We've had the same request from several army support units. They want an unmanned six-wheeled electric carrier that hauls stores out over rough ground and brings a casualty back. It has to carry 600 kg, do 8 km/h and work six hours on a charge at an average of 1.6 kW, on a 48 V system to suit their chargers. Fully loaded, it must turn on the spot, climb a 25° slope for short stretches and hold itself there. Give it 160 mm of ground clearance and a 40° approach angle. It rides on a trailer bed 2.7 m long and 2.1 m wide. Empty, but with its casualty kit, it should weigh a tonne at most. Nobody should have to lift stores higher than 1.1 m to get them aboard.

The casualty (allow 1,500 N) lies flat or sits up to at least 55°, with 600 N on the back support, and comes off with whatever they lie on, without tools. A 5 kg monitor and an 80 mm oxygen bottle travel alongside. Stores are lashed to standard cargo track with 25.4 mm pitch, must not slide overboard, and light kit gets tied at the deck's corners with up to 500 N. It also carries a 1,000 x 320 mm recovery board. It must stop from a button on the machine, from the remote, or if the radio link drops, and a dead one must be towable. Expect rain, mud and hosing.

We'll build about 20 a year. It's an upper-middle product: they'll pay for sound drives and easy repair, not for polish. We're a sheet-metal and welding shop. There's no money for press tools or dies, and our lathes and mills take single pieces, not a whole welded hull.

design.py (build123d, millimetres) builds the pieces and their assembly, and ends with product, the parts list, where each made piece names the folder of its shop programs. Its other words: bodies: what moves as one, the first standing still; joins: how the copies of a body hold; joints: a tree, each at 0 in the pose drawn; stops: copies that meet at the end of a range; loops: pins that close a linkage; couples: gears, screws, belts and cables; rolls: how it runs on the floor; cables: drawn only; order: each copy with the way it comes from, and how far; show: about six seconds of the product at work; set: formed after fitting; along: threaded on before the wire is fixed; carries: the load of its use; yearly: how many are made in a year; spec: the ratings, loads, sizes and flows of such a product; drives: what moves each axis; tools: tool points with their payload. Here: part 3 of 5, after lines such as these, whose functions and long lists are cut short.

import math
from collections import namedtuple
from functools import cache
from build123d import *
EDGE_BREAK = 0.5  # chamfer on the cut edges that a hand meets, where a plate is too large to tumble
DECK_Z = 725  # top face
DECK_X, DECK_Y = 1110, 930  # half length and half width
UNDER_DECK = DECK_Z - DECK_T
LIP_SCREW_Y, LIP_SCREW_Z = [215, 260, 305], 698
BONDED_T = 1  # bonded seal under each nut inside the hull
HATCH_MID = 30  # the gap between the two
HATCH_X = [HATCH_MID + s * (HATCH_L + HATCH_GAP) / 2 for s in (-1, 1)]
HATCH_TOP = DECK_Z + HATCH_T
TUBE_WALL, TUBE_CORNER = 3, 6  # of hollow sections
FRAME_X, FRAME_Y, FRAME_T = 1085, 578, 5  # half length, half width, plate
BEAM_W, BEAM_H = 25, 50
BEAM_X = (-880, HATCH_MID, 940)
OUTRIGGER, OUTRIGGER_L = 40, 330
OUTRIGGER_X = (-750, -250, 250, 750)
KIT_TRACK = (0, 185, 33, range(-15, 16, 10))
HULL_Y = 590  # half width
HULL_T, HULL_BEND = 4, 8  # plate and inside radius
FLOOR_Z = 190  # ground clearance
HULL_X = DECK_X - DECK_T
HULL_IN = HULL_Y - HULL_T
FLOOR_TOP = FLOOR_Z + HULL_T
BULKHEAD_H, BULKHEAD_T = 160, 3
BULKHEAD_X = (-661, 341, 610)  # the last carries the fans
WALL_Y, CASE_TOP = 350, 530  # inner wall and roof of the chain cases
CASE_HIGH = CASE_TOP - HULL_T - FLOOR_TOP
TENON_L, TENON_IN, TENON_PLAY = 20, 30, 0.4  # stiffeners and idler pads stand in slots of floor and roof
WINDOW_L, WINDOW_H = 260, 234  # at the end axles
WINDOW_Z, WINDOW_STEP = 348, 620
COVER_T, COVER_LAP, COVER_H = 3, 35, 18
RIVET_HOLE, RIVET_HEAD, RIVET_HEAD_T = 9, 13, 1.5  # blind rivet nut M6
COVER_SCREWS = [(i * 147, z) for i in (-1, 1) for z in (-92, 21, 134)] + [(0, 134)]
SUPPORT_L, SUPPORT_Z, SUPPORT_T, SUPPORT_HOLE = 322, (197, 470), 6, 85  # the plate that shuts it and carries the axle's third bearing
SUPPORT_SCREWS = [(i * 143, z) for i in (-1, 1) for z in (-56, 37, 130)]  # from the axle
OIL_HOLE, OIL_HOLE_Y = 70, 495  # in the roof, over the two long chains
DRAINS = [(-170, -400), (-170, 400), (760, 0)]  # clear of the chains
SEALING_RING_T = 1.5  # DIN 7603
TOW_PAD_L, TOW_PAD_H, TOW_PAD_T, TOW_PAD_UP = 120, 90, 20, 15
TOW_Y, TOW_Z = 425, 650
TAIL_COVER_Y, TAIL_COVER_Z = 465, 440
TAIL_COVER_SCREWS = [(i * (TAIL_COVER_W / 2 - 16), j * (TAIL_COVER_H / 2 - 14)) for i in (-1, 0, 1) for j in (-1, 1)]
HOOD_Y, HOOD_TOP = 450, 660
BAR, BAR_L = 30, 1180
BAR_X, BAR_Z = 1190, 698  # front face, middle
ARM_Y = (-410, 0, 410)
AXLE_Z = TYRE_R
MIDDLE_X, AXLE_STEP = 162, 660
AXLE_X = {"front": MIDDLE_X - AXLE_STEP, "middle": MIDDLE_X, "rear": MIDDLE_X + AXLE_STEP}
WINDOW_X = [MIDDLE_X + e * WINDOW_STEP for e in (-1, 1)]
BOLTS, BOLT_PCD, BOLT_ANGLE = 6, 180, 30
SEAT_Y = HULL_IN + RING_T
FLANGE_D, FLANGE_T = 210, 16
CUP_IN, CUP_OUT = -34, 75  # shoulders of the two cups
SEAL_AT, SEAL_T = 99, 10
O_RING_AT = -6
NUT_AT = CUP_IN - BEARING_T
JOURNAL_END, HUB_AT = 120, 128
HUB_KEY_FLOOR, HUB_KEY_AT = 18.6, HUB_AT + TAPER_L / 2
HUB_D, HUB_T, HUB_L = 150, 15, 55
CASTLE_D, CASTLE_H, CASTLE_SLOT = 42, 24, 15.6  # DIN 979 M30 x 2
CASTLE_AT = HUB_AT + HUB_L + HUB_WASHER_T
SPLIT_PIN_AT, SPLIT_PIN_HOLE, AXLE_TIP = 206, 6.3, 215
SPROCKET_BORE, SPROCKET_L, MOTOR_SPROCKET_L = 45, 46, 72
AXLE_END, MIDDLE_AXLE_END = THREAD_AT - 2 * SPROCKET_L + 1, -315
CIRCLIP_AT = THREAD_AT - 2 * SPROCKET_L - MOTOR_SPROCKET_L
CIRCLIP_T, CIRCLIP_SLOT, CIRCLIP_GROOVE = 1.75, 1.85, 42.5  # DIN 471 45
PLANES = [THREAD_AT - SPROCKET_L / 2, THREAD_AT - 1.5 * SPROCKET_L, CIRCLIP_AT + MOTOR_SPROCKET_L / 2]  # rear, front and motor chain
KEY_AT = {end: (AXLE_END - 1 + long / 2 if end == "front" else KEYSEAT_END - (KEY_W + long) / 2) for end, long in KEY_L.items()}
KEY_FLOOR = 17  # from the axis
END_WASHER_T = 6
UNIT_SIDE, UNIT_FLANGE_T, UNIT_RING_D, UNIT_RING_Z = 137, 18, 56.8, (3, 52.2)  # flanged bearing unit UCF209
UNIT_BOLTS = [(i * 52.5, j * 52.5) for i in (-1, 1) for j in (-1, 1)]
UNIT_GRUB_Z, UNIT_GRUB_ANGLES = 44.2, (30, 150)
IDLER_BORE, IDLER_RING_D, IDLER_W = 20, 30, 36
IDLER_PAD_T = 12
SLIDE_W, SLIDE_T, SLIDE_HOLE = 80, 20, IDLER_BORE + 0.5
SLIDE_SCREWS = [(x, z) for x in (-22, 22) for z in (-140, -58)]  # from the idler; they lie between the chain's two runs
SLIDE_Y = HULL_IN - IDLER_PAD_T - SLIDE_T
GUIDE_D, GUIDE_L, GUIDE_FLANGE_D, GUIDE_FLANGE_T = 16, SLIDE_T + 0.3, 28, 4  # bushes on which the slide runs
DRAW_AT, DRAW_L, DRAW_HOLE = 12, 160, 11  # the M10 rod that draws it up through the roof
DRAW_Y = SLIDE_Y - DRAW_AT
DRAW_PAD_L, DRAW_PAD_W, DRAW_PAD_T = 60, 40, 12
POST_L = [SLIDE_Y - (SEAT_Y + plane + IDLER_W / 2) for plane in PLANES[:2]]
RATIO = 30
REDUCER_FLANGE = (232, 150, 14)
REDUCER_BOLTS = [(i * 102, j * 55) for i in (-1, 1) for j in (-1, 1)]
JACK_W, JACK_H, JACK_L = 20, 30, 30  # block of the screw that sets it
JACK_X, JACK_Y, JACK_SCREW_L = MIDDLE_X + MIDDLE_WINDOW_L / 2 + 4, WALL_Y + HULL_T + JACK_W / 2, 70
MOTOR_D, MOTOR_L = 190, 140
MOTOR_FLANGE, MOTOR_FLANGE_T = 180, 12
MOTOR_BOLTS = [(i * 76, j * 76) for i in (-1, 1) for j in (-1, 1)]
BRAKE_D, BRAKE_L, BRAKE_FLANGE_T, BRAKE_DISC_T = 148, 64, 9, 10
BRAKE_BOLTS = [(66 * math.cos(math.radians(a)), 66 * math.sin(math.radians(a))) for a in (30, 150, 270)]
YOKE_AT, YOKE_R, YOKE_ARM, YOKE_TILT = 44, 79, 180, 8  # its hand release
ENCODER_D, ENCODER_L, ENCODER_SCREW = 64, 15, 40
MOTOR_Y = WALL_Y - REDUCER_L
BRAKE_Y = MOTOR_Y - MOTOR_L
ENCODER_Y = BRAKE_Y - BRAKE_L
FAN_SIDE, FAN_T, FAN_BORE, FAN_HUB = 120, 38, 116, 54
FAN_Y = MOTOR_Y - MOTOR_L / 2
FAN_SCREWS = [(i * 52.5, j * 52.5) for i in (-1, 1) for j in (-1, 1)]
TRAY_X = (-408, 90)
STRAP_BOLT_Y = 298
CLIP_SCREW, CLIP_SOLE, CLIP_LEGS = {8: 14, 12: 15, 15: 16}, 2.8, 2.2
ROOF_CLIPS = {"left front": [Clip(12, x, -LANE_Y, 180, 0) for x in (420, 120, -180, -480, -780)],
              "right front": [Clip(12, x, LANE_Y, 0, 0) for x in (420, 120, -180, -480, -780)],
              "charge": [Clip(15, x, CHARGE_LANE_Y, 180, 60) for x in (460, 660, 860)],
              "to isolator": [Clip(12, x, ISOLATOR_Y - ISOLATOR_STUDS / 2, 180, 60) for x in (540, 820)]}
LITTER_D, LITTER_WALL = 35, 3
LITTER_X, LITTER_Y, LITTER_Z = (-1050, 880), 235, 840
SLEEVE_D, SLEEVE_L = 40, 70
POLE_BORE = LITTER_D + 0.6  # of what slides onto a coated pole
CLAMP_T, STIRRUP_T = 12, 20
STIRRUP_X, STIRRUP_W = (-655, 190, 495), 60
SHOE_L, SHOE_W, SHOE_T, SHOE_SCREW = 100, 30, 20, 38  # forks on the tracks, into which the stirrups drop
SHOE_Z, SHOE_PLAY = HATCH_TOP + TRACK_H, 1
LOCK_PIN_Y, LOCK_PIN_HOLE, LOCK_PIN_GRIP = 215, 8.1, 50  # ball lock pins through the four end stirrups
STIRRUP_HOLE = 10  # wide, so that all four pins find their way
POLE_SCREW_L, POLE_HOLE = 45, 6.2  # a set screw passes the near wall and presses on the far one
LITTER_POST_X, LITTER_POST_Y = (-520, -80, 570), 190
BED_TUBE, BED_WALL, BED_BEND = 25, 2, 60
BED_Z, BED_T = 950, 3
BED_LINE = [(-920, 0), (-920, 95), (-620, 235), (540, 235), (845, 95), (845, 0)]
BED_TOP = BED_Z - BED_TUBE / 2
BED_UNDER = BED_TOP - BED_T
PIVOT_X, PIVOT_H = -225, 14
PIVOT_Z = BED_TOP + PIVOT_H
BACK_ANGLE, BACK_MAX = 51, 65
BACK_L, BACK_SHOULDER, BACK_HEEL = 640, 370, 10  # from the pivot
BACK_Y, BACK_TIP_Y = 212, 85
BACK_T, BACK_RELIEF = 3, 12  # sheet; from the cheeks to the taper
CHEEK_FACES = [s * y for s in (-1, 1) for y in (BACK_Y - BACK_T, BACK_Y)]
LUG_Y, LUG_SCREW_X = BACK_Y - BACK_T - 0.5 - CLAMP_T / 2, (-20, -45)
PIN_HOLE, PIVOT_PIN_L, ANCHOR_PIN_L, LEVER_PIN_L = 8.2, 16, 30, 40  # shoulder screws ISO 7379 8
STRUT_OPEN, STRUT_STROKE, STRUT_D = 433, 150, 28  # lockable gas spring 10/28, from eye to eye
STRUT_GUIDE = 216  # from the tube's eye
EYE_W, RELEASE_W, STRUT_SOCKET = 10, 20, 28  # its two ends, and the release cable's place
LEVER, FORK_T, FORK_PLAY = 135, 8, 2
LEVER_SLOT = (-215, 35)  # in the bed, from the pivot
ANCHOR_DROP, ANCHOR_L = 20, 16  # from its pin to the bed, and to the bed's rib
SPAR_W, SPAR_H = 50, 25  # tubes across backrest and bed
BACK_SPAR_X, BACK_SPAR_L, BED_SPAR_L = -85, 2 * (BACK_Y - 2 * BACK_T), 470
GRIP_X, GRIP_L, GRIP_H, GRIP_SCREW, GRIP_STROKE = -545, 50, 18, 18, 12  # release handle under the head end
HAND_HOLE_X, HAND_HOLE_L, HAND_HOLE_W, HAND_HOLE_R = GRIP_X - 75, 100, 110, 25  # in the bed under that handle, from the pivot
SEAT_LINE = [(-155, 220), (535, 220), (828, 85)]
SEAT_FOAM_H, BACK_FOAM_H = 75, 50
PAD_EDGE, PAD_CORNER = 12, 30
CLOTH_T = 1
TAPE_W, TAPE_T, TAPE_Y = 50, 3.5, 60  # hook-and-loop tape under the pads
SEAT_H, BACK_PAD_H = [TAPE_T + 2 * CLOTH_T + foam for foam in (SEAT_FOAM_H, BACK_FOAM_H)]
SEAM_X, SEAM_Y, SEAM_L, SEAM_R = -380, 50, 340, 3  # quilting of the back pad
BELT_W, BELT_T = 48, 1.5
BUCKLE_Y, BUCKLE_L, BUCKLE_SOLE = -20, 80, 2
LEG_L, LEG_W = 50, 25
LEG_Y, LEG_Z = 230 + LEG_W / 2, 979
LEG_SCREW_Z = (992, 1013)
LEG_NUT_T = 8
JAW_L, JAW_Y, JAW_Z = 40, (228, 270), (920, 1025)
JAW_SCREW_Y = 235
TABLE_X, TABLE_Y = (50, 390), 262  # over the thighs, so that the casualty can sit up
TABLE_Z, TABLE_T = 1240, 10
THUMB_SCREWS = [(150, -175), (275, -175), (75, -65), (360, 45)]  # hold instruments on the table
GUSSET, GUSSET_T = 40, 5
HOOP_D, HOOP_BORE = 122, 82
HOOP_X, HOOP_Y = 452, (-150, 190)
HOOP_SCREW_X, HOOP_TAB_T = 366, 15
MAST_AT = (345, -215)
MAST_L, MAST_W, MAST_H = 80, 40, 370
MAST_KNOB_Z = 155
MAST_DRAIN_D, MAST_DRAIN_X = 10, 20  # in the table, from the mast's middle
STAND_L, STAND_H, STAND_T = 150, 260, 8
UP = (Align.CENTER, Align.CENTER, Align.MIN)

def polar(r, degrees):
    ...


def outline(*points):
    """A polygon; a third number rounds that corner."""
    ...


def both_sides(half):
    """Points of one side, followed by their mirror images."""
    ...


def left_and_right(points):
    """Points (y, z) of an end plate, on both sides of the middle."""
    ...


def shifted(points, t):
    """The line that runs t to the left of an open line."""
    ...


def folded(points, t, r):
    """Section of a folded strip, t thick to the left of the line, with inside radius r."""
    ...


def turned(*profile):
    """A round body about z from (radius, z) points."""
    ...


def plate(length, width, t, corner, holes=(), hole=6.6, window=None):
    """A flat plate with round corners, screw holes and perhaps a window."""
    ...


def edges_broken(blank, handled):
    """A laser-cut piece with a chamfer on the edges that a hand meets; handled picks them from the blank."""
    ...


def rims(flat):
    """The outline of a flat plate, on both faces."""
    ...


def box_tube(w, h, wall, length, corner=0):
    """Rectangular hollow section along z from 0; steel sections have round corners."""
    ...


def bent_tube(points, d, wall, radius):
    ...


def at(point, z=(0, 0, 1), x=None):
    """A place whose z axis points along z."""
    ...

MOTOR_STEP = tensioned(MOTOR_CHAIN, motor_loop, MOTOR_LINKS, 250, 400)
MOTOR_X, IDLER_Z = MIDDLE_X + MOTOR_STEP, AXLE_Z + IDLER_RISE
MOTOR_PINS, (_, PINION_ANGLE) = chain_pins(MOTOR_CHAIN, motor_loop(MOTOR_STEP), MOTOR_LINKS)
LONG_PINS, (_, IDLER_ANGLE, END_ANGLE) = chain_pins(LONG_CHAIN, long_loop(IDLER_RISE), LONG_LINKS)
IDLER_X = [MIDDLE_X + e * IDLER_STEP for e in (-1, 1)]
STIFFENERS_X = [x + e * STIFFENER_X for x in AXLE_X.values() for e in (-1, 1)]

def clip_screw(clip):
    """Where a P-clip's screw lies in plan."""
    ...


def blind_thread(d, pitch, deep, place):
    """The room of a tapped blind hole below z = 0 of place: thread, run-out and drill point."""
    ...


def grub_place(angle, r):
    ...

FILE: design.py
# ---------------------------------------------------------------- casualty kit

def pole_tube(d, wall, length, holes):
    """A tube about z, with a hole for a set screw in its -x side at each station."""
    with BuildPart() as tube:
        Cylinder(d / 2, length)
        Hole(d / 2 - wall)
        with Locations(*[at((-d / 2, 0, z), (-1, 0, 0)) for z in holes]):
            Hole(POLE_HOLE / 2, 2 * wall)
    return tube.part


def make_litter_pole():
    return pole_tube(LITTER_D, LITTER_WALL, LITTER_X[1] - LITTER_X[0], [x - sum(LITTER_X) / 2 for x in STIRRUP_X + LITTER_POST_X])


def make_pole_plug():
    bore = LITTER_D / 2 - LITTER_WALL
    return turned((bore - 2, -14), (bore - 0.5, -14), (bore + 0.03, -12), (bore + 0.03, 0), (LITTER_D / 2, 0),
                  (LITTER_D / 2, 4, 2), (0, 4), (0, 1), (bore - 2, 1))


def make_pole_sleeve():
    return pole_tube(SLEEVE_D, (SLEEVE_D - POLE_BORE) / 2, SLEEVE_L, [0])


def pole_clamp(shape, bore, window=None):
    """A plate round the pole with a set screw from outboard; x points inboard."""
    with BuildPart() as clamp:
        with BuildSketch():
            add(outline(*shape))
            if window:
                add(outline(*window), mode=Mode.SUBTRACT)
            Circle(bore / 2, mode=Mode.SUBTRACT)
        extrude(amount=STIRRUP_T / 2, both=True)
        with Locations(at((-STIRRUP_W / 2, 0, 0), (-1, 0, 0))):
            Hole(6 / 2, 20)  # M6
    return clamp.part


def make_stirrup():
    """Stands on the hatch; its inboard leg drops into a shoe."""
    sole, half = HATCH_TOP - LITTER_Z, STIRRUP_W / 2
    with BuildPart() as stirrup:
        add(pole_clamp([(-half, half, 24), (-half, sole, 20), (half, sole, 6), (half, half, 24)], SLEEVE_D + 0.4,
                       [(-18, -34, 12), (-18, sole + 13, 12), (10, sole + 13, 12), (18, -34, 12)]))
        with Locations((LITTER_Y - LOCK_PIN_Y, SHOE_Z + SHOE_T / 2 - LITTER_Z)):
            Hole(STIRRUP_HOLE / 2)
    return stirrup.part


def make_litter_shoe():
    """Lies along a kit track, about its middle line; the fork points outboard, along +y."""
    root, pin = LITTER_Y - STIRRUP_W / 2 - KIT_TRACK[1] - 5.5, LOCK_PIN_Y - KIT_TRACK[1]
    fork, slot, tip, side = (LOCK_PIN_GRIP - 0.5) / 2, (STIRRUP_T + SHOE_PLAY) / 2, pin + 14, SHOE_W / 2
    half = [(SHOE_L / 2, -side, 6), (SHOE_L / 2, side, 6), (fork, side, 7.5), (fork, tip, 3), (slot, tip, 2), (slot, root, 7.5)]
    with BuildPart() as shoe:
        with BuildSketch():
            add(outline(*half, *[(-p[0], *p[1:]) for p in reversed(half)]))
            with GridLocations(2 * SHOE_SCREW, 0, 2, 1):
                Circle(6.6 / 2, mode=Mode.SUBTRACT)
        extrude(amount=SHOE_T)
        with Locations(at((0, pin, SHOE_T / 2), (1, 0, 0))):
            Hole(LOCK_PIN_HOLE / 2)
    return shoe.part


def make_lock_pin():
    """Its shoulder stands on z = 0; the button in its handle lets the two balls sink in."""
    r, tip = 7.95 / 2, -LOCK_PIN_GRIP - 8
    with BuildPart() as pin:
        add(turned((0, tip), (r - 1, tip), (r, tip + 1), (r, 0), (6, 0), (6, 2.5), (3, 2.5), (3, 21), (0, 21)))
        with Locations((0, 0, 2.5)):
            add(plate(40, 15, 15, 5))
        with Locations((0, 0, -LOCK_PIN_GRIP - 1.3)), GridLocations(6.5, 0, 2, 1):
            Sphere(1.5)
    return pin.part


def make_litter_post():
    inboard, top = LITTER_Y - LITTER_POST_Y, BED_UNDER - LITTER_Z
    with BuildPart() as post:
        add(pole_clamp([(-STIRRUP_W / 2, 24, 14), (-STIRRUP_W / 2, -28, 22), (26, -28, 24), (inboard + 14, top - 20, 10), (inboard + 14, top),
                        (inboard - 16, top), (inboard - 16, top - 25, 10), (2, 30, 10)], POLE_BORE))
        add(blind_thread(6, 1, 13, at((inboard, top, 0), (0, 1, 0))), mode=Mode.SUBTRACT)
    return post.part


def make_track_nut():
    return plate(30, 20, 5, 4, [(0, 0)], 6)


def make_bed_tube():
    return bent_tube(BED_LINE, BED_TUBE, BED_WALL, BED_BEND)


def bed_blank():
    edge = shifted(BED_LINE, 6)[1:-1]
    with BuildPart() as bed:
        with BuildSketch():
            add(outline(*both_sides([(*p, BED_BEND + 6) for p in edge])))
            with Locations((PIVOT_X + sum(LEVER_SLOT) / 2, 0)):
                RectangleRounded(LEVER_SLOT[1] - LEVER_SLOT[0], LEVER_PIN_L + 8, 5, mode=Mode.SUBTRACT)  # for the backrest's levers
            with Locations((PIVOT_X + HAND_HOLE_X, 0)):
                RectangleRounded(HAND_HOLE_L, HAND_HOLE_W, HAND_HOLE_R, mode=Mode.SUBTRACT)  # for the fingers on the release handle
            with Locations(*both_sides([(x, LITTER_POST_Y) for x in LITTER_POST_X] + [(PIVOT_X + x, LUG_Y) for x in LUG_SCREW_X])):
                Circle(6.6 / 2, mode=Mode.SUBTRACT)
        extrude(amount=BED_T)
    return bed.part


def hand_hole_edges(bed):
    """Round the hand hole, on both faces."""
    faces = bed.faces().sort_by(Axis.Z)
    return [edge for face in (faces[0], faces[-1]) for edge in face.inner_wires().sort_by(Axis.X)[0].edges()]


def make_bed():
    return edges_broken(bed_blank(), hand_hole_edges)


def make_pivot_lug():
    """The pivot is the z axis; the sole lies below it. The backrest's heel meets the toe when it is fully raised."""
    along, up = polar(1, BACK_MAX)
    toe = lambda x: (x, (x * along - BACK_HEEL) / up)
    with BuildPart() as lug:
        with BuildSketch():
            add(outline((20, -PIVOT_H), (*toe(20), 1), (*toe(9), 2.5), (9, 8, 7.5), (-56, 8, 4), (-56, -PIVOT_H)))
            Circle(PIN_HOLE / 2, mode=Mode.SUBTRACT)
        extrude(amount=CLAMP_T / 2, both=True)
        with Locations(*[at((x, -PIVOT_H, 0), (0, -1, 0)) for x in LUG_SCREW_X]):
            Hole(6 / 2, PIVOT_H + 8)  # M6
    return lug.part


BACK_LINE = [(0, BACK_Y), (-BACK_SHOULDER, BACK_Y), (-BACK_L, BACK_TIP_Y)]
LEVER_PIN = polar(LEVER, BACK_MAX / 2 - 90)


def lever_pin(angle):
    """Where the gas spring's rod is pinned (x, z), with the backrest raised so far."""
    return tuple(Vector(PIVOT_X, PIVOT_Z) + Vector(LEVER_PIN).rotate(Axis.Z, -angle))[:2]


# The spring is fully out with the backrest fully raised; lying flat, the backrest meets the bed 8 before the spring is fully in
ANCHOR_Z = BED_UNDER - ANCHOR_DROP
ANCHOR_X = lever_pin(BACK_MAX)[0] + math.sqrt(STRUT_OPEN ** 2 - (ANCHOR_Z - lever_pin(BACK_MAX)[1]) ** 2)
STRUT_NOW = math.dist((ANCHOR_X, ANCHOR_Z), lever_pin(BACK_ANGLE))
RAISED = Location((PIVOT_X, 0, PIVOT_Z), (0, BACK_ANGLE, 0))


def backrest_blank():
    """Lying flat, with its pivot along y and its cheeks on the bed; the head is at -x."""
    flat = BACK_Y - 2 * BACK_T
    with BuildPart() as back:
        with BuildSketch(Plane.XY.offset(PIVOT_H - BACK_T)):
            add(outline(*both_sides([(BACK_HEEL, flat - 1), (-BACK_SHOULDER - BACK_RELIEF, flat - 1), (-BACK_L, BACK_TIP_Y, PAD_CORNER)])))
        extrude(amount=BACK_T)
        with BuildSketch(Plane.YZ.offset(BACK_HEEL)):
            add(folded([(BACK_Y, -PIVOT_H), (BACK_Y, PIVOT_H), (-BACK_Y, PIVOT_H), (-BACK_Y, -PIVOT_H)], BACK_T, BACK_T))
        extrude(amount=-BACK_SHOULDER - BACK_HEEL)
        with BuildSketch(Plane.XZ):
            Polygon((BACK_HEEL, -7), (BACK_HEEL, -PIVOT_H), (-30, -PIVOT_H), (-2, 2 - PIVOT_H), align=None)  # clears the bed as it swings
            Circle(PIN_HOLE / 2)
        extrude(amount=BACK_Y, both=True, mode=Mode.SUBTRACT)
        with Locations((GRIP_X, 0)), GridLocations(0, 2 * GRIP_SCREW, 1, 2):
            Hole(4.5 / 2)
    return back.part


def head_edges(back):
    """Round the backrest's head end, on both faces."""
    return [edge for edge in back.edges().filter_by(Plane.XY) if edge.center().X < -BACK_SHOULDER - BACK_RELIEF and not edge.is_closed]


def make_backrest():
    """Its head end and the feet of its cheeks are chamfered."""
    with BuildPart() as back:
        add(edges_broken(backrest_blank(), head_edges))
        with BuildSketch(Plane.YZ.offset(BACK_HEEL)):
            with Locations(*[(y, -PIVOT_H) for y in CHEEK_FACES]):
                RegularPolygon(EDGE_BREAK, 4)
        extrude(amount=-BACK_SHOULDER - BACK_HEEL, mode=Mode.SUBTRACT)
    return back.part


def make_back_spar():
    """Carries the gas spring's force from the levers out to the cheeks."""
    return box_tube(SPAR_W, SPAR_H, TUBE_WALL, BACK_SPAR_L)


def make_bed_spar():
    """Carries the gas spring's force from the anchors out to the bed's tubes."""
    return box_tube(SPAR_W, SPAR_H, TUBE_WALL, BED_SPAR_L)


def lever_blank():
    """Two of these fork the gas spring's head, take the spar in a notch and run up the backrest as ribs."""
    (x, z), top, end = LEVER_PIN, PIVOT_H - BACK_T, 140 - BACK_L
    near, far = [BACK_SPAR_X + e * (SPAR_W + TENON_PLAY) / 2 for e in (1, -1)]
    with BuildPart() as lever:
        with BuildSketch():
            add(outline((BACK_HEEL, top), (near, top), (near, top - SPAR_H), (far, top - SPAR_H), (far, top), (end, top), (end, top - 8),
                        (LEVER_SLOT[0] + 5, 1 - PIVOT_H), (far, -50), (x - 4, z - 18, 20), (x + 30, z - 10, 12), (BACK_HEEL, -2)))
            with Locations((x, z)):
                Circle(PIN_HOLE / 2, mode=Mode.SUBTRACT)
        extrude(amount=FORK_T / 2, both=True)
    return lever.part


def make_backrest_lever():
    return edges_broken(lever_blank(), rims)

def make_strut_anchor():
    """Two of these fork the gas spring's eye, about the z axis, and reach under the bed's spar."""
    under, heel = ANCHOR_DROP - SPAR_H, ANCHOR_L + SPAR_W - 4
    with BuildPart() as anchor:
        with BuildSketch():
            add(outline((-12, ANCHOR_DROP), (-12, -16, 10), (ANCHOR_L, -16), (heel, under - 6), (heel, under), (ANCHOR_L, under),
                        (ANCHOR_L, ANCHOR_DROP)))
            Circle(PIN_HOLE / 2, mode=Mode.SUBTRACT)
        extrude(amount=FORK_T / 2, both=True)
    return anchor.part


def make_strut_tube():
    """Along z, with its eye about y at the origin."""
    r, guide, floor = STRUT_D / 2, STRUT_GUIDE, STRUT_GUIDE - STRUT_STROKE - 10
    with BuildPart() as tube:
        add(turned((0, 5), (4.5, 5), (4.5, 18), (r - 1.5, 18), (r, 19.5), (r, guide + 20), (r - 2, guide + 22),
                   (5.03, guide + 22), (5.03, guide), (r - 1.5, guide), (r - 1.5, floor), (0, floor)))
        with Locations(at((0, 0, 0), (0, 1, 0))):
            Cylinder(9, EYE_W)
            Hole(8.1 / 2)
    return tube.part


def make_strut_rod():
    """Along z, with the eye of its release head about y at the origin; the cable's socket lies toward +x."""
    guide = STRUT_OPEN - STRUT_GUIDE
    with BuildPart() as rod:
        with BuildSketch(Plane.XZ):
            add(outline((-11, 40), (-11, -8, 7), (11, -8, 7), (11, 40)))
            Circle(8.1 / 2, mode=Mode.SUBTRACT)
        extrude(amount=RELEASE_W / 2, both=True)
        add(turned((0, 40), (5, 40), (5, guide), (STRUT_D / 2 - 1.55, guide), (STRUT_D / 2 - 1.55, guide + 10), (0, guide + 10)))
        with Locations((STRUT_SOCKET / 2 + 5, 0, 22)):
            add(plate(STRUT_SOCKET, 10, 4, 4))
        with Locations((STRUT_SOCKET, 0, 0)):
            Cylinder(4, 23, align=UP)
    return rod.part


def make_grip_body():
    """Hangs under z = 0; the cable leaves toward +x."""
    with BuildPart() as body:
        with Locations((0, 0, -GRIP_H)):
            add(plate(GRIP_L, 2 * GRIP_SCREW + 12, GRIP_H, 4))
        with Locations(at((-GRIP_L / 2, 0, -GRIP_H / 2), (1, 0, 0))):
            add(turned((0, 0), (4.05, 0), (4.05, 6), (6.05, 6), (6.05, GRIP_STROKE + 12), (0, GRIP_STROKE + 12)), mode=Mode.SUBTRACT)
        with GridLocations(0, 2 * GRIP_SCREW, 1, 2):
            Hole(4 / 2, 12)
    return body.part


def make_grip():
    """Slides in its body along z, and a spring in there draws it back."""
    with BuildPart() as grip:
        add(turned((0, -GRIP_STROKE - 12), (6, -GRIP_STROKE - 12), (6, -GRIP_STROKE - 6), (4, -GRIP_STROKE - 6), (4, 48), (0, 48)))
        with Locations(at((0, 0, 50), (1, 0, 0))):
            Cylinder(6, 80)
    return grip.part


def pad_outline(line, inset):
    with BuildSketch() as sole:
        add(outline(*both_sides([(*p, PAD_CORNER) for p in line])))
        if inset:
            offset(amount=-inset)
    return sole.sketch


def cushion(line, foam, inset, seams):
    """A pad with round upper edges, whose foam stands on z = 0; inset gives the foam inside the cloth."""
    with BuildPart() as pad:
        with BuildSketch(Plane.XY.offset(inset - CLOTH_T)):
            add(pad_outline(line, inset))
        extrude(amount=foam + 2 * (CLOTH_T - inset))
        fillet(pad.edges().group_by(Axis.Z)[-1], PAD_EDGE + CLOTH_T - inset)
        for start, end in seams:
            r, long = SEAM_R + inset, math.dist(start, end)
            with BuildSketch(Plane((*start, foam + CLOTH_T), x_dir=Vector(end) - Vector(start))):
                with Locations((long / 2, 0)):
                    SlotCenterToCenter(long, 2 * r)
                    Rectangle(2 * long, r, align=(Align.CENTER, Align.MAX), mode=Mode.SUBTRACT)
            revolve(axis=Axis((*start, foam + CLOTH_T), Vector(end) - Vector(start)), mode=Mode.SUBTRACT)
    return pad.part


PADS = {"Seat": (SEAT_LINE, SEAT_FOAM_H, []),
        "Back": (BACK_LINE, BACK_FOAM_H, [((SEAM_X, -SEAM_L / 2), (SEAM_X, SEAM_L / 2)),
                                          *[((SEAM_X + 12, y), (SEAM_X + 12 + SEAM_L, y)) for y in (-SEAM_Y, SEAM_Y)]])}


def make_pad_foam(name):
    line, foam, seams = PADS[name]
    return cushion(line, foam, CLOTH_T, seams)


def make_pad_cover(name):
    line, foam, seams = PADS[name]
    with BuildPart() as cover:
        add(cushion(line, foam, 0, seams))
        add(make_pad_foam(name), mode=Mode.SUBTRACT)
        with BuildSketch():
            add(pad_outline(line, CLOTH_T))
        extrude(amount=-CLOTH_T, mode=Mode.SUBTRACT)
    return cover.part


def make_pad_base(name):
    """Is sewn into the cover's rim, and shuts the foam in."""
    with BuildPart() as base:
        with BuildSketch():
            add(pad_outline(PADS[name][0], CLOTH_T))
        extrude(amount=CLOTH_T)
    return base.part


def pad_tape(length):
    """The hook half, stuck to the bed, and the loop half, sewn to the pad, are drawn as one"""
    return plate(length, TAPE_W, TAPE_T, 3)


def make_head_strap():
    return plate(BELT_W - 10, 210, BELT_T, 2)


def make_belt():
    """Round the pad and the bed, with its free end hanging on the left."""
    half = [(BED_LINE[2][1] + 6, BED_UNDER), (BED_LINE[2][1] + BED_TUBE / 2, BED_TOP + 5), (BED_LINE[2][1] + BED_TUBE / 2, BED_Z + 5),
            (SEAT_LINE[0][1] + 0.5, BED_TOP + SEAT_H - 7), (SEAT_LINE[0][1] - 8, BED_TOP + SEAT_H)]
    over = [(BUCKLE_Y + s * (BUCKLE_L / 2 + far), BED_TOP + SEAT_H + up) for s in (1, -1) for far, up in [(25, 0), (2, BUCKLE_SOLE)][::s]]
    inner = half + over + [(-y, z) for y, z in reversed(half)]
    with BuildPart() as belt:
        with BuildSketch(Plane.YZ):
            add(outline(*shifted([inner[-1], *inner, inner[0]], -BELT_T)[1:-1]))
            add(outline(*inner), mode=Mode.SUBTRACT)
            with Locations((-half[1][0] - BELT_T, BED_Z)):
                Rectangle(BELT_T, 85, align=(Align.CENTER, Align.MAX))
        extrude(amount=BELT_W / 2, both=True)
    return belt.part


def make_buckle():
    with BuildPart() as buckle:
        add(plate(BELT_W + 10, BUCKLE_L, 13, 4))
        chamfer(buckle.edges().group_by(Axis.Z)[-1], 2)
        with Locations((0, 0, BUCKLE_SOLE)):
            Box(BELT_W + 1, BUCKLE_L, BELT_T, align=UP, mode=Mode.SUBTRACT)
    return buckle.part


def make_bridge_clamp():
    """Seen along the vehicle: x is outward. The jaw takes the bed and its tube."""
    (inner, outer), (low, high), throat, leg = JAW_Y, JAW_Z, BED_LINE[2][1] + BED_TUBE / 2, LEG_Y + LEG_W / 2
    jaw = (BED_UNDER - 0.5, BED_Z + BED_TUBE / 2)
    with BuildPart() as clamp:
        with BuildSketch():
            add(outline((inner, low, 2), (outer, low, 8), (outer, high, 6), (leg, high, 1), (leg, jaw[1] + 10, 5.5),
                        (inner, jaw[1] + 10, 1), (inner, jaw[1], 1),
                        (throat + 2.5, jaw[1], 5.5), (throat + 2.5, jaw[0], 5.5), (inner, jaw[0], 1)))
        extrude(amount=JAW_L / 2, both=True)
        with Locations(at((JAW_SCREW_Y, low, 0), (0, -1, 0))):
            Hole(6 / 2, jaw[0] - low)  # M6
        with Locations(*[at((outer, z, 0), (1, 0, 0)) for z in LEG_SCREW_Z]):
            Hole(6.6 / 2, outer - leg)
    return clamp.part


def make_bridge_leg():
    with BuildPart() as leg:
        add(box_tube(LEG_L, LEG_W, TUBE_WALL, TABLE_Z - LEG_Z))
        with Locations(*[at((0, LEG_W / 2, z - LEG_Z), (0, 1, 0)) for z in LEG_SCREW_Z]):
            Hole(6.6 / 2, TUBE_WALL + 1)
    return leg.part


def make_leg_gusset():
    with BuildPart() as gusset:
        with BuildSketch():
            add(outline((0, 0), (0, -GUSSET), (5, -GUSSET), (GUSSET, -5), (GUSSET, 0)))
        extrude(amount=GUSSET_T / 2, both=True)
    return gusset.part


def make_leg_nut():
    """Lies inside a leg's foot."""
    half = (LEG_SCREW_Z[1] - LEG_SCREW_Z[0]) / 2
    return plate(36, 2 * half + 22, LEG_NUT_T, 4, [(0, -half), (0, half)], 6)  # M6


def table_blank():
    with BuildPart() as table:
        with BuildSketch():
            with Locations((sum(TABLE_X) / 2, 0)):
                RectangleRounded(TABLE_X[1] - TABLE_X[0], 2 * TABLE_Y, 12)
                with Locations((-20, 0)), GridLocations(70, 150, 4, 2):
                    SlotOverall(110, 14, rotation=90, mode=Mode.SUBTRACT)  # for instruments' straps
            with Locations(*[(HOOP_SCREW_X, y) for y in HOOP_Y], *THUMB_SCREWS):
                Circle(6 / 2, mode=Mode.SUBTRACT)  # M6
            with Locations((MAST_AT[0] + MAST_DRAIN_X, MAST_AT[1])):
                Circle(MAST_DRAIN_D / 2, mode=Mode.SUBTRACT)  # lets rain out of the mast
        extrude(amount=TABLE_T)
    return table.part


def table_edges(table):
    """Its outline and slots, on both faces."""
    return [edge for edge in table.edges().filter_by(Plane.XY) if not edge.is_closed]


def make_bridge_table():
    return edges_broken(table_blank(), table_edges)


def mast_blank():
    with BuildPart() as mast:
        add(box_tube(MAST_L, MAST_W, TUBE_WALL, MAST_H))
        with Locations(at((-15, -MAST_W / 2, MAST_KNOB_Z), (0, -1, 0))):
            Hole(RIVET_HOLE / 2, TUBE_WALL + 1)
    return mast.part


def mouth_edges(mast):
    """Its open top, inside and outside."""
    return mast.edges().group_by(Axis.Z)[-1]


def make_bridge_mast():
    return edges_broken(mast_blank(), mouth_edges)


def make_monitor_stand():
    with BuildPart() as stand:
        with BuildSketch():
            add(outline((-STAND_L / 2, 0), (STAND_L / 2, 0), (STAND_L / 2 - 25, STAND_H, 12), (25 - STAND_L / 2, STAND_H, 12)))
            for z, long, wide in ((80, 110, 40), (200, 70, 26)):
                with Locations((0, z)):
                    SlotOverall(long, wide, rotation=90, mode=Mode.SUBTRACT)
        extrude(amount=STAND_T)
    return stand.part


def make_bottle_hoop():
    """Holds an oxygen bottle across the bridge; its tab lies under the table, and its shoulder against the table's edge."""
    tab, edge, root = HOOP_SCREW_X - HOOP_X, TABLE_X[1] - HOOP_X, 5 - HOOP_D / 2
    with BuildPart() as hoop:
        with BuildSketch():
            Circle(HOOP_D / 2)
            add(outline((tab - 12, -HOOP_TAB_T, 2), (root, -HOOP_TAB_T), (root, TABLE_T), (edge, TABLE_T), (edge, 0), (tab - 12, 0, 2)))
            Circle(HOOP_BORE / 2, mode=Mode.SUBTRACT)
            with PolarLocations((HOOP_D + HOOP_BORE) / 4, 12, 15):
                Circle(9 / 2, mode=Mode.SUBTRACT)
        extrude(amount=CLAMP_T / 2, both=True)
        with Locations(at((tab, 0, 0), (0, 1, 0))):
            Hole(6.6 / 2, HOOP_TAB_T)
    return hoop.part


def make_star_knob():
    with BuildPart() as knob:
        add(turned((0, -25), (3, -25), (3, 0), (7, 0), (7, 10), (16, 12), (16, 20), (0, 21)))
        with PolarLocations(19, 6):
            Hole(5)
    return knob.part


def make_thumb_screw():  # DIN 464 M6, its knurl drawn smooth
    return turned(*shank(6, 10), (3, 0), (6, 0), (6, 10, 2), (12, 10), (12, 14.5), (11.5, 15), (0, 15))


# ---------------------------------------------------------------- screws and nuts

def hexagon(flats, low, high):
    with BuildPart() as prism:
        with BuildSketch(Plane.XY.offset(low)):
            RegularPolygon(flats / 2, 6, major_radius=False)
        extrude(amount=high - low)
    return prism.part


def shank(d, length):
    return [(0, -length), (0.4 * d, -length), (d / 2, 0.1 * d - length)]


def socket_screw(profile, key, deep):
    with BuildPart() as screw:
        add(turned(*profile, (0, profile[-1][1])))
        add(hexagon(key, profile[-1][1] - deep, profile[-1][1]), mode=Mode.SUBTRACT)
    return screw.part


def cap_screw(d, length):  # ISO 4762
    head, key = {3: (5.5, 2.5), 4: (7, 3), 6: (10, 5), 8: (13, 6), 10: (16, 8), 12: (18, 10)}[d]
    return socket_screw([*shank(d, length), (d / 2, 0), (head / 2, 0), (head / 2, 0.9 * d), (head / 2 - 0.1 * d, d)], key, 0.55 * d)


def button_screw(d, length):  # ISO 7380
    head, key = {4: (7.6, 2.5), 6: (10.5, 4), 8: (14, 5)}[d]
    return socket_screw([*shank(d, length), (d / 2, 0), (head / 2, 0), (head / 2, 0.08 * d), (0.41 * head, 0.33 * d),
                         (0.23 * head, 0.55 * d)], key, 0.35 * d)


def sunk_screw(d, length):  # ISO 10642
    return socket_screw([*shank(d, length), (d / 2, -0.62 * d), (1.12 * d, 0)], {5: 3, 6: 4}[d], 0.38 * d)


def set_screw(d, length):  # ISO 4026
    return socket_screw([*shank(d, length), (d / 2, 0)], d / 2, 0.39 * d)


def shoulder_screw(length):  # ISO 7379 8
    return socket_screw([*shank(6, length + 11), (3, -length), (3.99, -length), (3.99, 0), (6.5, 0), (6.5, 5.5)], 4, 3.3)


def make_rivet_nut():
    """Its head lies on z = 0."""
    r = RIVET_HOLE / 2  # drawn at its length before setting, without the collar that folds out behind the sheet
    return turned((3.6, RIVET_HEAD_T), (RIVET_HEAD / 2, RIVET_HEAD_T), (RIVET_HEAD / 2, 0), (r, 0),
                  (r, -16.5), (3, -16.5), (3, -10), (3.6, -10))


def make_clinch_nut():
    return turned((2, -0.9), (2.7, -0.9), (2.7, 0), (3.95, 0), (3.95, 2), (2, 2))


def hexagon_bolt(d, length, flats, high):
    with BuildPart() as bolt:
        add(turned(*shank(d, length), (d / 2, 0), (0, 0)))
        add(hexagon(flats, 0, high))
    return bolt.part


def nut(d, flats, high, collar=None):
    """Collar: (diameter, from, to) of a flange or a nylon insert's cap."""
    with BuildPart() as body:
        add(hexagon(flats, 0, high))
        if collar:
            with Locations((0, 0, collar[1])):
                Cylinder(collar[0] / 2, collar[2] - collar[1], align=UP)
        Hole(d / 2)
    return body.part


def washer(bore, d, t):
    return turned((bore / 2, 0), (d / 2, 0), (d / 2, t), (bore / 2, t))


def cap_nut(d, flats, high, hollow):  # DIN 986
    with BuildPart() as body:
        add(hexagon(flats, 0, 0.9 * d))
        add(turned((0, 1), (0.47 * flats, 1), (0.47 * flats, high, 0.25 * flats), (0, high)))
        Cylinder(d / 2, hollow, align=UP, mode=Mode.SUBTRACT)
    return body.part


def standoff(length, stud=10):
    with BuildPart() as post:
        add(hexagon_bolt(6, stud, 10, length))
        with Locations((0, 0, length)):
            Hole(6 / 2, 12)
    return post.part


# ---------------------------------------------------------------- where the copies go, and in what order

places, bodies, joins, joints, couples, order = {}, {"hull": []}, [], [], [], []
SIDES = {"left": -1, "right": 1}
ABOVE, BELOW, BEHIND, AHEAD = (0, 0, 1), (0, 0, -1), (1, 0, 0), (-1, 0, 0)


def put(piece, *where, body=None):
    """Places copies of a piece and gives their names."""
    have = places.setdefault(piece, [])
    names = [f"{piece}-{len(have) + k + 1}" for k in range(len(where))]
    have += where
    if body:
        bodies.setdefault(body, []).extend(names)
    return names


def join(how, these, *those):
    joins.extend([a, b, how] for a in these for others in those for b in others)


def pair(how, these, those):
    joins.extend([a, b, how] for a, b in zip(these, those))


def step(names, way=ABOVE, travel=60):
    return {"put": names, "from": list(way), "travel": travel}


def moves(names, *path):
    return {"put": names, "path": [list(move) for move in path if any(move)]}


def formed(names, how):
    return {"put": names, "in_place": how}


def bench(name, *steps):
    """What is built aside; gives the name that puts it in."""
    order.append({"group": name, "steps": list(steps)})
    return ["@" + name]


def axis_of(place):
    return tuple(round(v, 6) for v in Plane(place).z_dir)


def screws(piece, place, holes, z=0, body=None, travel=50):
    """The step that drives screws or nuts at holes of a place, along its z axis."""
    return step(put(piece, *[place * Location((x, y, z)) for x, y in holes], body=body), axis_of(place), travel)


def rivet_nuts(sheet, place, holes):
    """The step that sets rivet nuts in a sheet whose face is the place's xy plane."""
    setting = screws("Rivet nut", place, holes, travel=25)
    join("crimp", sheet, setting["put"])
    return setting


def upright(x, y, z):
    return at((x, y, z), (0, -1, 0))


def outward(s, x, y, z, angle=None):
    """A place on side s whose z axis points outward; its y axis points up, or its x axis lies at the angle."""
    way = polar(1, 90 + 90 * s if angle is None else angle)
    return at((x, s * y, z), (0, s, 0), (way[0], 0, way[1]))


def lifted(place, z, flipped=False):
    return place * Location((0, 0, z), (180 * flipped, 0, 0))


def through_hatch(names, x, to, *first, rise=250, then=()):
    """The way out of the hull: the first moves, up, along from x to a place under a hatch, and out."""
    return moves(names, *first, (0, 0, rise), *then, (to - x, 0, 0), (0, 0, 700))


def from_inside(fitting, *path):
    """A step of screws or nuts inside the hull: these moves bring them under a hatch, and from there they lift out."""
    return moves(fitting["put"], *path, (0, 0, 700))


def nearer_hatch(x):
    return HATCH_X[x > HATCH_MID]


def off_wall(names, s, x, out=22):
    """The way out from the window at x in a chain case's wall, over the bulkheads."""
    return moves(names, (0, -s * out, 0), (0, 0, BULKHEAD_H), (0, -s * 45, 0), (-70 * (x > MIDDLE_X) - 10, 0, 0), (0, 0, 700))


def sealed_nuts(d, place, holes, *path):
    """The steps for a bonded seal and a cap nut on each screw that passes the skin; without a path they go on at the bench."""
    fittings = screws(f"Bonded seal M{d}", place, holes), screws(f"Cap nut M{d}", place, holes, BONDED_T)
    return [from_inside(fitting, *path) if path else fitting for fitting in fittings]


def hinge(name, point, on="hull", **more):
    joints.append({"name": name, "type": "hinge", "on": on, "moves": name, "at": list(point), "axis": [0, 1, 0], **more})


def weld_hull():
    """MIG fillets throughout; the deck's corners and middle seam are welded and ground flush. Slots and holes locate
    stiffeners, pads and rings. The rings go in faced and bored, each held round and square by a plug of the jig; their threads are
    cut last, with a magnetic drill and a drilling jig that centres in the register."""
    floor, nose = put("Floor plate", Location()), put("Nose plate", Location())
    bosses = put("Weld boss", *[Location((x, s * STRAP_BOLT_Y, FLOOR_TOP)) for x in TRAY_X for s in (-1, 1)])
    bosses += put("Drain boss", *[Location((x, y, FLOOR_TOP)) for x, y in DRAINS])
    tow_pads = put("Tow pad", *[at((HULL_T - HULL_X, s * TOW_Y, TOW_Z + TOW_PAD_UP), BEHIND) for s in (-1, 1)])
    trays = put("Battery tray", *[Location((x, 0, FLOOR_TOP)) for x in TRAY_X])
    steps, sides, walls, side_posts = [step(floor), step(nose, AHEAD, 300), step(tow_pads, BEHIND), step(bosses + trays)], [], [], []
    for side, s in SIDES.items():
        skin, out = upright(0, HULL_Y if s > 0 else -HULL_IN, 0), (0, s, 0)
        lower, upper, wall = put("Hull side", skin), put("Upper side", skin), put(f"{side.capitalize()} chain wall", Location())
        rings = put("Axle ring", *[outward(s, x, SEAT_Y, AXLE_Z) for x in AXLE_X.values()])
        inside = put("Idler pad", *[outward(s, x, HULL_IN - IDLER_PAD_T, IDLER_Z) for x in IDLER_X])
        inside += put("Stiffener", *[at((x, s * HULL_IN, FLOOR_TOP + CASE_HIGH / 2), BEHIND, (0, -s, 0)) for x in STIFFENERS_X])
        jack = put("Jack block", at((JACK_X, s * JACK_Y, AXLE_Z), BEHIND))
        nuts = screws("Weld nut M12", outward(s, MIDDLE_X, WALL_Y + HULL_T, AXLE_Z), SUPPORT_SCREWS)
        pads = put("Draw pad", *[Location((x, s * DRAW_Y, CASE_TOP), (0, 0, 90 - 90 * s)) for x in IDLER_X])
        posts = put("Side post", *[Location((x, s * (HULL_IN - OUTRIGGER / 2), CASE_TOP)) for x in OUTRIGGER_X])
        steps += [step(inside, ABOVE, 600), step(bench(f"{side} hull side", step(lower), step(rings, out)), out, 100),
                  step(bench(f"{side} chain case", step(wall), step(jack, out, 260), nuts), ABOVE, 600), step(upper, out), step(pads + posts)]
        join("weld", lower, rings, inside, floor, nose, wall)
        join("weld", upper, floor, nose, wall, pads, posts)
        join("weld", inside, floor)
        join("weld", inside + jack + nuts["put"] + pads + posts, wall)
        sides, walls, side_posts = sides + upper, walls + wall, side_posts + posts
    bulkheads = [put("Fan bulkhead" if x == BULKHEAD_X[-1] else "Bulkhead", at((x, 0, FLOOR_TOP), BEHIND))[0] for x in BULKHEAD_X]
    beams = put("Cross beam", *[at((x, -HULL_IN, UNDER_DECK - FRAME_T - BEAM_H / 2), (0, 1, 0)) for x in BEAM_X])
    frame = put("Hatch frame", Location((0, 0, UNDER_DECK - FRAME_T)))
    steps += [step(bulkheads, ABOVE, 600), step(beams, ABOVE, 100), step(frame)]
    decks = put("Left deck", at((0, 0, DECK_Z), BELOW, BEHIND)) + put("Right deck", at((0, 0, DECK_Z), BELOW, BEHIND))
    for k, s in enumerate(SIDES.values()):
        outriggers = put("Outrigger", *[outward(s, x, HULL_Y, UNDER_DECK - OUTRIGGER / 2) for x in OUTRIGGER_X])
        steps += [step(outriggers, (0, s, 0)), step([decks[k]], ABOVE, 100)]
        join("weld", outriggers, [sides[k], decks[k]])
        join("weld", [decks[k]], [sides[k]], frame, floor, nose)
    hoods = [put(name, at((HULL_X, s * HOOD_Y, HOOD_TOP), BEHIND))[0] for name, s in (("Stop hood", -1), ("Isolator hood", 1))]
    arms = put("Bar arm", *[Location((DECK_X, y, BAR_Z - BAR / 2 - RIVET_HEAD_T)) for y in ARM_Y])
    join("weld", bosses, floor)
    join("weld", floor, nose, trays, walls, bulkheads, hoods)
    join("weld", walls, nose, bulkheads)
    join("weld", nose, tow_pads)
    join("weld", beams, sides, frame)
    join("weld", side_posts, frame)
    join("weld", decks[:1], decks[1:], arms[:2])
    join("weld", decks[1:], arms[1:])
    lip_screws, drains = left_and_right([(y, LIP_SCREW_Z) for y in LIP_SCREW_Y]), [(x, -y) for x, y in DRAINS]
    order.extend([step(bench("hull weldment", *steps, step(hoods + arms, BEHIND, 120))),
                  screws("Button screw M6x16", at((DECK_X, 0, 0), BEHIND), lip_screws),
                  *sealed_nuts(6, at((HULL_X - HULL_T, 0, 0), AHEAD, (0, -1, 0)), lip_screws, (-25, 0, 0), (0, 0, -50), (-400, 0, 0)),
                  screws("Sealing ring", at((0, 0, FLOOR_Z), BELOW), drains),
                  screws("Hexagon bolt M12x20", at((0, 0, FLOOR_Z), BELOW), drains, SEALING_RING_T)])
    for wall, s in zip(walls, SIDES.values()):
        order.extend(off_wall(rivet_nuts([wall], outward(-s, x, -WALL_Y, WINDOW_Z), COVER_SCREWS)["put"], s, x) for x in WINDOW_X)
        order.append(rivet_nuts(floor, at((HULL_X, s * TAIL_COVER_Y, TAIL_COVER_Z), BEHIND), TAIL_COVER_SCREWS))


def fit_idler(side, s, end):
    """The chain is set from the hatch, by the two nuts on the draw rod."""
    e, name = (-1 if end == "front" else 1), f"{side} {end} idler"
    x, length = IDLER_X[e > 0], POST_L[e < 0]
    base, dip = outward(-s, x, -SLIDE_Y, IDLER_Z), IDLER_Z + 50 - WINDOW_Z - WINDOW_H / 2
    slide, post = put("Idler slide", lifted(base, -SLIDE_T)), put("Long idler post" if e < 0 else "Short idler post", base)
    middle = outward(s, x, SEAT_Y + PLANES[e < 0], IDLER_Z, 90 - e * (90 - IDLER_ANGLE))
    sleeve, wheel, inward = put("Idler sleeve", middle), put("Idler sprocket", middle, body=name), (0, -s, 0)
    unit = bench(f"{name} unit", step(slide), step(post, inward), step(sleeve + wheel, inward),
                 screws("Large washer M8", base, [(0, 0)], length + IDLER_W),
                 screws("Cap screw M8x16", base, [(0, 0)], length + IDLER_W + 2))
    order.extend([through_hatch(unit, x + e * 25, nearer_hatch(x), (0, -s * 45, 0), (e * 25, 0, -dip), (0, -s * 140, 0),
                                (0, 0, dip), (0, -s * 150, 0)),
                  *[from_inside(screws(piece, base, SLIDE_SCREWS, z - SLIDE_T), (0, -s * 165, 0), (e * 25, 0, 0), (0, -s * 135, 0))
                    for piece, z in (("Guide bush", 0), ("Cap screw M10x35", GUIDE_L + GUIDE_FLANGE_T))],
                  *[from_inside(screws(piece, Location((x, s * DRAW_Y, z)), [(0, 0)]), (0, 0, 135), (0, -s * 200, 0))
                    for piece, z in (("Draw rod", IDLER_Z - 16 + DRAW_L), ("Nut M10", CASE_TOP + DRAW_PAD_T),
                                     ("Nut M10", CASE_TOP + DRAW_PAD_T + 8.4))]])
    join("weld", slide, post)
    hinge(name, middle.position)
    return wheel


def fit_axle(side, s, end):
    """Builds an axle unit on the bench, bolts it on and fits its hub and sprockets; gives these by their chain plane."""
    name, x, middle = f"{side} {end} wheel", AXLE_X[end], end == "middle"
    angle, driven = {"front": (180 - END_ANGLE, [1]), "middle": (90, [0, 1, 2]), "rear": (END_ANGLE, [0])}[end]
    fixed, turning, out, inward = outward(s, x, SEAT_Y, AXLE_Z, BOLT_ANGLE), outward(s, x, SEAT_Y, AXLE_Z, angle), (0, s, 0), (0, -s, 0)
    on_axle = lambda piece, z, flipped=False: put(piece, lifted(turning, z, flipped), body=name)
    radial = lambda r, z, x_dir=ABOVE: turning * at((r, 0, z), (math.copysign(1, r), 0, 0), x_dir)
    axle, hub, v_ring = on_axle("Middle axle" if middle else "Axle", 0), on_axle("Hub", HUB_AT), on_axle("V-ring", SEAL_AT + SEAL_T)
    studs = put("Wheel stud", *[turning * Location((*hole, HUB_AT)) for hole in STUD_HOLES], body=name)
    housing = put("Bearing housing", fixed)
    seal = put("Shaft seal", lifted(fixed, SEAL_AT))
    o_ring = put("O-ring", lifted(fixed, O_RING_AT))
    cups = put("Bearing cup", lifted(fixed, CUP_OUT), lifted(fixed, CUP_IN, True))
    cones = on_axle("Bearing cone", CUP_OUT) + on_axle("Bearing cone", CUP_IN, True)
    keys = [(f"{end.capitalize()} key", radial(k * KEY_FLOOR, KEY_AT[end])) for k in (-1, 1)] + [("Hub key", radial(HUB_KEY_FLOOR, HUB_KEY_AT))]
    stack = [on_axle(("Axle sprocket", "Motor sprocket")[k > 1] if k in driven else "Axle spacer", z) for k, z in enumerate(PLANES[:2 + middle])]
    case = bench(f"{name} housing", step(housing), step(cups[:1], out), step(cups[1:], inward),
                 step(cones[:1], out), step(seal, out), formed(o_ring, "opened"))
    unit = bench(f"{name} axle", step(case), step(axle, out, 450), step(v_ring, out, 130), step(cones[1:], inward, 300),
                 step(on_axle("Tab washer", NUT_AT, True), inward, 300),
                 step(on_axle("Lock nut", NUT_AT - 1.25, True), inward, 300), *[step(spacer, inward, 250) for spacer in stack[:driven[0]]],
                 *[step(put(key, place, body=name), axis_of(place)) for key, place in keys])
    split_pin = radial(CASTLE_D / 2, SPLIT_PIN_AT, (0, 1, 0))
    order.extend([step(unit, out, 450),
                  screws("Cap screw M12x30", fixed, [polar(BOLT_PCD / 2, k * 360 / BOLTS) for k in range(BOLTS)], FLANGE_T, travel=250),
                  step(bench(f"{name} hub", step(hub), step(studs, inward)), out, 150),
                  step(on_axle("Hub washer", HUB_AT + HUB_L), out, 150), step(on_axle("Castle nut", CASTLE_AT), out, 150),
                  step(put("Split pin", split_pin, body=name), axis_of(split_pin))])
    for k in range(driven[0], len(stack)):  # those of the end axles pass their window off centre
        to_wall, shift = WALL_Y + 50 - SEAT_Y - PLANES[k], 0 if middle else math.copysign(20, MIDDLE_X - x)
        order.append(through_hatch(stack[k], x + shift, nearer_hatch(x), (0, s * to_wall, 0), (shift, 0, abs(shift)), (0, -s * 155, 0)))
    if middle:
        order.append(moves(on_axle("Circlip", CIRCLIP_AT - CIRCLIP_T), (0, -s * 100, 0), (0, 0, 700)))
        join("snap", order[-1]["put"], axle)
    else:
        order.extend(from_inside(screws(piece, lifted(turning, AXLE_END - 1, True), [(0, 0)], z, name), (0, -s * 150, 0))
                     for piece, z in (("End washer", 0), ("Cap screw M12x25", END_WASHER_T)))
    join("press", hub, studs)
    join("press", axle, cones, v_ring)
    join("press", housing, cups, seal)
    hinge(name, fixed.position)
    WHEEL_PLACES[name] = turning, s, x, angle
    return {k: stack[k][0] for k in driven}


def fit_third_bearing(side, s):
    """The unit is slid onto the middle axle and bolted where it then sits."""
    name, seat = f"{side} middle wheel", outward(-s, MIDDLE_X, -WALL_Y, AXLE_Z)
    support, face = put("Bearing plate", seat), lifted(seat, SUPPORT_T)
    nuts = screws("Weld nut M12", lifted(seat, 0, True), UNIT_BOLTS)
    join("weld", support, nuts["put"])
    unit = put("Flange bearing", face) + put("Flange bearing ring", face, body=name)
    grubs = [face * grub_place(angle, SPROCKET_BORE / 2 + 8) for angle in UNIT_GRUB_ANGLES]
    order.extend([through_hatch(bench(f"{side} bearing plate", step(support), nuts), MIDDLE_X, HATCH_X[0],
                                (0, -s * 5, 0), (0, 0, 16), (0, -s * 68, 0), rise=10),
                  from_inside(screws("Hexagon bolt M12x20", face, SUPPORT_SCREWS), (0, -s * 45, 0), (0, 0, 130), (70, 0, 0)),
                  moves(unit, (0, -s * 56, 0), (0, 0, 700)),
                  *[from_inside(screws(piece, face, UNIT_BOLTS, UNIT_FLANGE_T + z), (0, -s * 62, 0))
                    for piece, z in (("Washer M12", 0), ("Hexagon bolt M12x40", 2.5))],
                  *[moves(put("Set screw M8x8", place, body=name), [20 * v for v in axis_of(place)], (0, -s * 20, 0), (0, 0, 700))
                    for place in grubs]])


def fit_drive(side, s):
    out, inward, output, rotor = (0, s, 0), (0, -s, 0), f"{side} reducer output", f"{side} rotor"
    flange, face = outward(s, MOTOR_X, WALL_Y, AXLE_Z), outward(s, MOTOR_X, MOTOR_Y, AXLE_Z)
    tail, back = outward(-s, MOTOR_X, -BRAKE_Y, AXLE_Z), outward(-s, MOTOR_X, -ENCODER_Y, AXLE_Z)
    chain_plane, yoke = outward(s, MOTOR_X, SEAT_Y + PLANES[2], AXLE_Z, PINION_ANGLE), lifted(tail, YOKE_AT)
    case, sun = put("Reducer case", flange), put("Reducer input", flange, body=rotor)
    shaft = put("Reducer output", outward(s, MOTOR_X, WALL_Y, AXLE_Z, PINION_ANGLE), body=output)
    pinion, lever = put("Pinion", chain_plane, body=output), put("Brake lever", yoke, body=f"{side} brake lever")
    stator, armature, magnet = put("Motor stator", face), put("Motor rotor", face, body=rotor), put("Encoder magnet", back, body=rotor)
    brake = put("Brake body", tail) + put("Brake disc", lifted(face, -MOTOR_L - BRAKE_FLANGE_T, True), body=rotor) + lever
    motor = bench(f"{side} motor", step(stator + armature), step(brake, inward, 100),
                  screws("Cap screw M6x75", tail, BRAKE_BOLTS, BRAKE_L, travel=90),
                  step(magnet, inward), step(put("Encoder", back), inward),
                  screws("Cap screw M4x10", back, [(-ENCODER_SCREW, 0), (ENCODER_SCREW, 0)], 3))
    by_window = lambda names, far: moves(names, (0, s * far, 0), (-MOTOR_STEP, 0, 0), (0, -s * 200, 0), (0, 0, 700))
    order.extend([moves(case + shaft + sun, (0, -s * 115, 0), (0, 0, 700)),
                  screws("Cap screw M12x30", lifted(flange, -REDUCER_FLANGE[2], True), REDUCER_BOLTS),
                  by_window(pinion, MOTOR_SPROCKET_L + 2),
                  *[by_window(screws(piece, chain_plane, [(0, 0)], MOTOR_SPROCKET_L / 2 + z, output)["put"], 30)
                    for piece, z in (("End washer", 0), ("Cap screw M12x25", END_WASHER_T))],
                  moves(motor, (0, -s * 34, 0), (0, 0, 700))])
    for bolts in (MOTOR_BOLTS[:2], MOTOR_BOLTS[2:]):
        names = screws("Cap screw M10x25", lifted(face, -MOTOR_FLANGE_T, True), bolts)["put"]
        order.append(moves(names, (0, -s * 30, 0), (-s * math.copysign(32, bolts[0][0]), 0, 0), (0, 0, 700)))
    join("glue", armature, magnet)
    hinge(output, flange.position)
    hinge(rotor, face.position)
    hinge(f"{side} brake lever", yoke.position, axis=[s, 0, 0])
    couples.append({"follows": rotor, "drive": output, "ratio": RATIO, "between": sun + shaft, "unit": True})
    return pinion[0], stator + armature


def fit_fan(side, s):
    """Blows through the bulkhead onto a motor's ribs, and so stirs the motor's heat over the whole steel skin."""
    seat = at((BULKHEAD_X[-1] + BULKHEAD_T, s * FAN_Y, FLOOR_TOP + BULKHEAD_H / 2), BEHIND)
    order.extend([moves(put("Fan frame", seat) + put("Fan rotor", seat, body=f"{side} fan"), (10, 0, 0), (0, 0, 700)),
                  from_inside(screws("Cap screw M4x45", seat, FAN_SCREWS, FAN_T), (50, 0, 0))])
    hinge(f"{side} fan", seat.position, axis=list(BEHIND))

def fit_side(side, s):
    """One side's running gear, from the nut plate to the chain covers; gives its drive."""
    order.append(through_hatch(put("Nut plate", outward(s, MOTOR_X, WALL_Y + HULL_T, AXLE_Z)), MIDDLE_X, HATCH_X[1],
                               (0, s * (JACK_W + 2), 0), (-MOTOR_STEP, 0, 0), (0, -s * 120, 0)))
    jack = at((MOTOR_X - REDUCER_FLANGE[0] / 2, s * JACK_Y, AXLE_Z), AHEAD, ABOVE)
    order.append(from_inside(screws("Hexagon bolt M10x70", jack, [(0, 0)], JACK_SCREW_L), (-80, 0, 0), (0, -s * 100, 0)))
    pinion, motor = fit_drive(side, s)
    idlers = {end: fit_idler(side, s, end) for end in ("front", "rear")}
    wheels = {end: fit_axle(side, s, end) for end in AXLE_X}
    middle = f"{side} middle wheel"
    for k, (end, follower, driver) in enumerate((("rear", f"{side} rear wheel", wheels["rear"][0]),
                                                 ("front", f"{side} front wheel", wheels["front"][1]),
                                                 (None, f"{side} reducer output", pinion))):
        point = (MIDDLE_X, s * (SEAT_Y + PLANES[k]), AXLE_Z)
        chain = put("Long chain" if end else "Motor chain", at(point, (0, 1, 0), AHEAD) if end == "front" else upright(*point))
        order.append(formed(chain, "threaded"))
        couples.append({"follows": follower, "drive": middle, "between": [driver, wheels["middle"][k]], "belt": chain[0]})
        if end:
            couples.append({"follows": f"{side} {end} idler", "drive": middle, "between": [idlers[end][0], wheels["middle"][k]],
                            "belt": chain[0]})
    fit_third_bearing(side, s)
    for x in WINDOW_X:
        seat = outward(-s, x, -WALL_Y, WINDOW_Z)
        order.extend([off_wall(put("Chain cover gasket", seat), s, x, 5), off_wall(put("Chain cover", lifted(seat, RIVET_HEAD_T)), s, x, 5),
                      off_wall(screws("Button screw M6x20", seat, COVER_SCREWS, RIVET_HEAD_T + COVER_T)["put"], s, x, 40)])
    order.append(moves(put("Oil plug", Location((MIDDLE_X, s * OIL_HOLE_Y, CASE_TOP))), (0, 0, 20), (0, -s * 150, 0), (0, 0, 700)))
    fit_fan(side, s)
    # 4 kW motor, 12 N m rated and 35 peak, through 30:1 and 25:15 at 90%; 400 degrees a second is 8 km/h
    return {"joint": middle, "by": motor, "rated": 540, "peak": 1570, "speed": 400, "brake": True}


def clip_place(clip, z):
    return Location((clip.x, clip.y, z + clip.post), (0, 0, clip.heading))


def clip_steps(clips, z):
    """The steps that screw these P-clips and their posts to a plate whose face lies at z."""
    return [step([put(f"Clip post {clip.post}", Location((*clip_screw(clip), z)))[0] for clip in clips], ABOVE, 250),
            step([put(f"P-clip {clip.size}", clip_place(clip, z))[0] for clip in clips], ABOVE, 250),
            step(put("Button screw M6x10", *[Location((*clip_screw(clip), z + clip.post + CLIP_LEGS)) for clip in clips]), ABOVE, 250)]


def fit_roof_clips():
    """Those that lie beside the hatches' openings; the cable back from the isolator has a second clip on each post of the one that goes there."""
    for clip in ROOF_CLIPS["left front"] + ROOF_CLIPS["right front"] + ROOF_CLIPS["to isolator"]:
        (x, y), top = clip_screw(clip), CASE_TOP + clip.post + CLIP_LEGS
        way_in = (0, 0, 35), (0, -math.copysign(200, y), 0), (nearer_hatch(x) - x, 0, 0), (0, 0, 700)
        if clip.post:
            order.extend([moves(put(f"Clip post {clip.post}", Location((x, y, CASE_TOP))), *way_in),
                          moves(put("P-clip 12", clip_place(clip, CASE_TOP)), *way_in),
                          moves(put("P-clip 12", Location((x, 2 * y - clip.y, top))), (0, 10, 0), *way_in),
                          moves(put("Button screw M6x12", Location((x, y, top + CLIP_LEGS))), *way_in)])
        else:
            order.extend([moves(put("P-clip 12", clip_place(clip, CASE_TOP)), *way_in),
                          moves(put("Button screw M6x10", Location((x, y, top))), *way_in)])
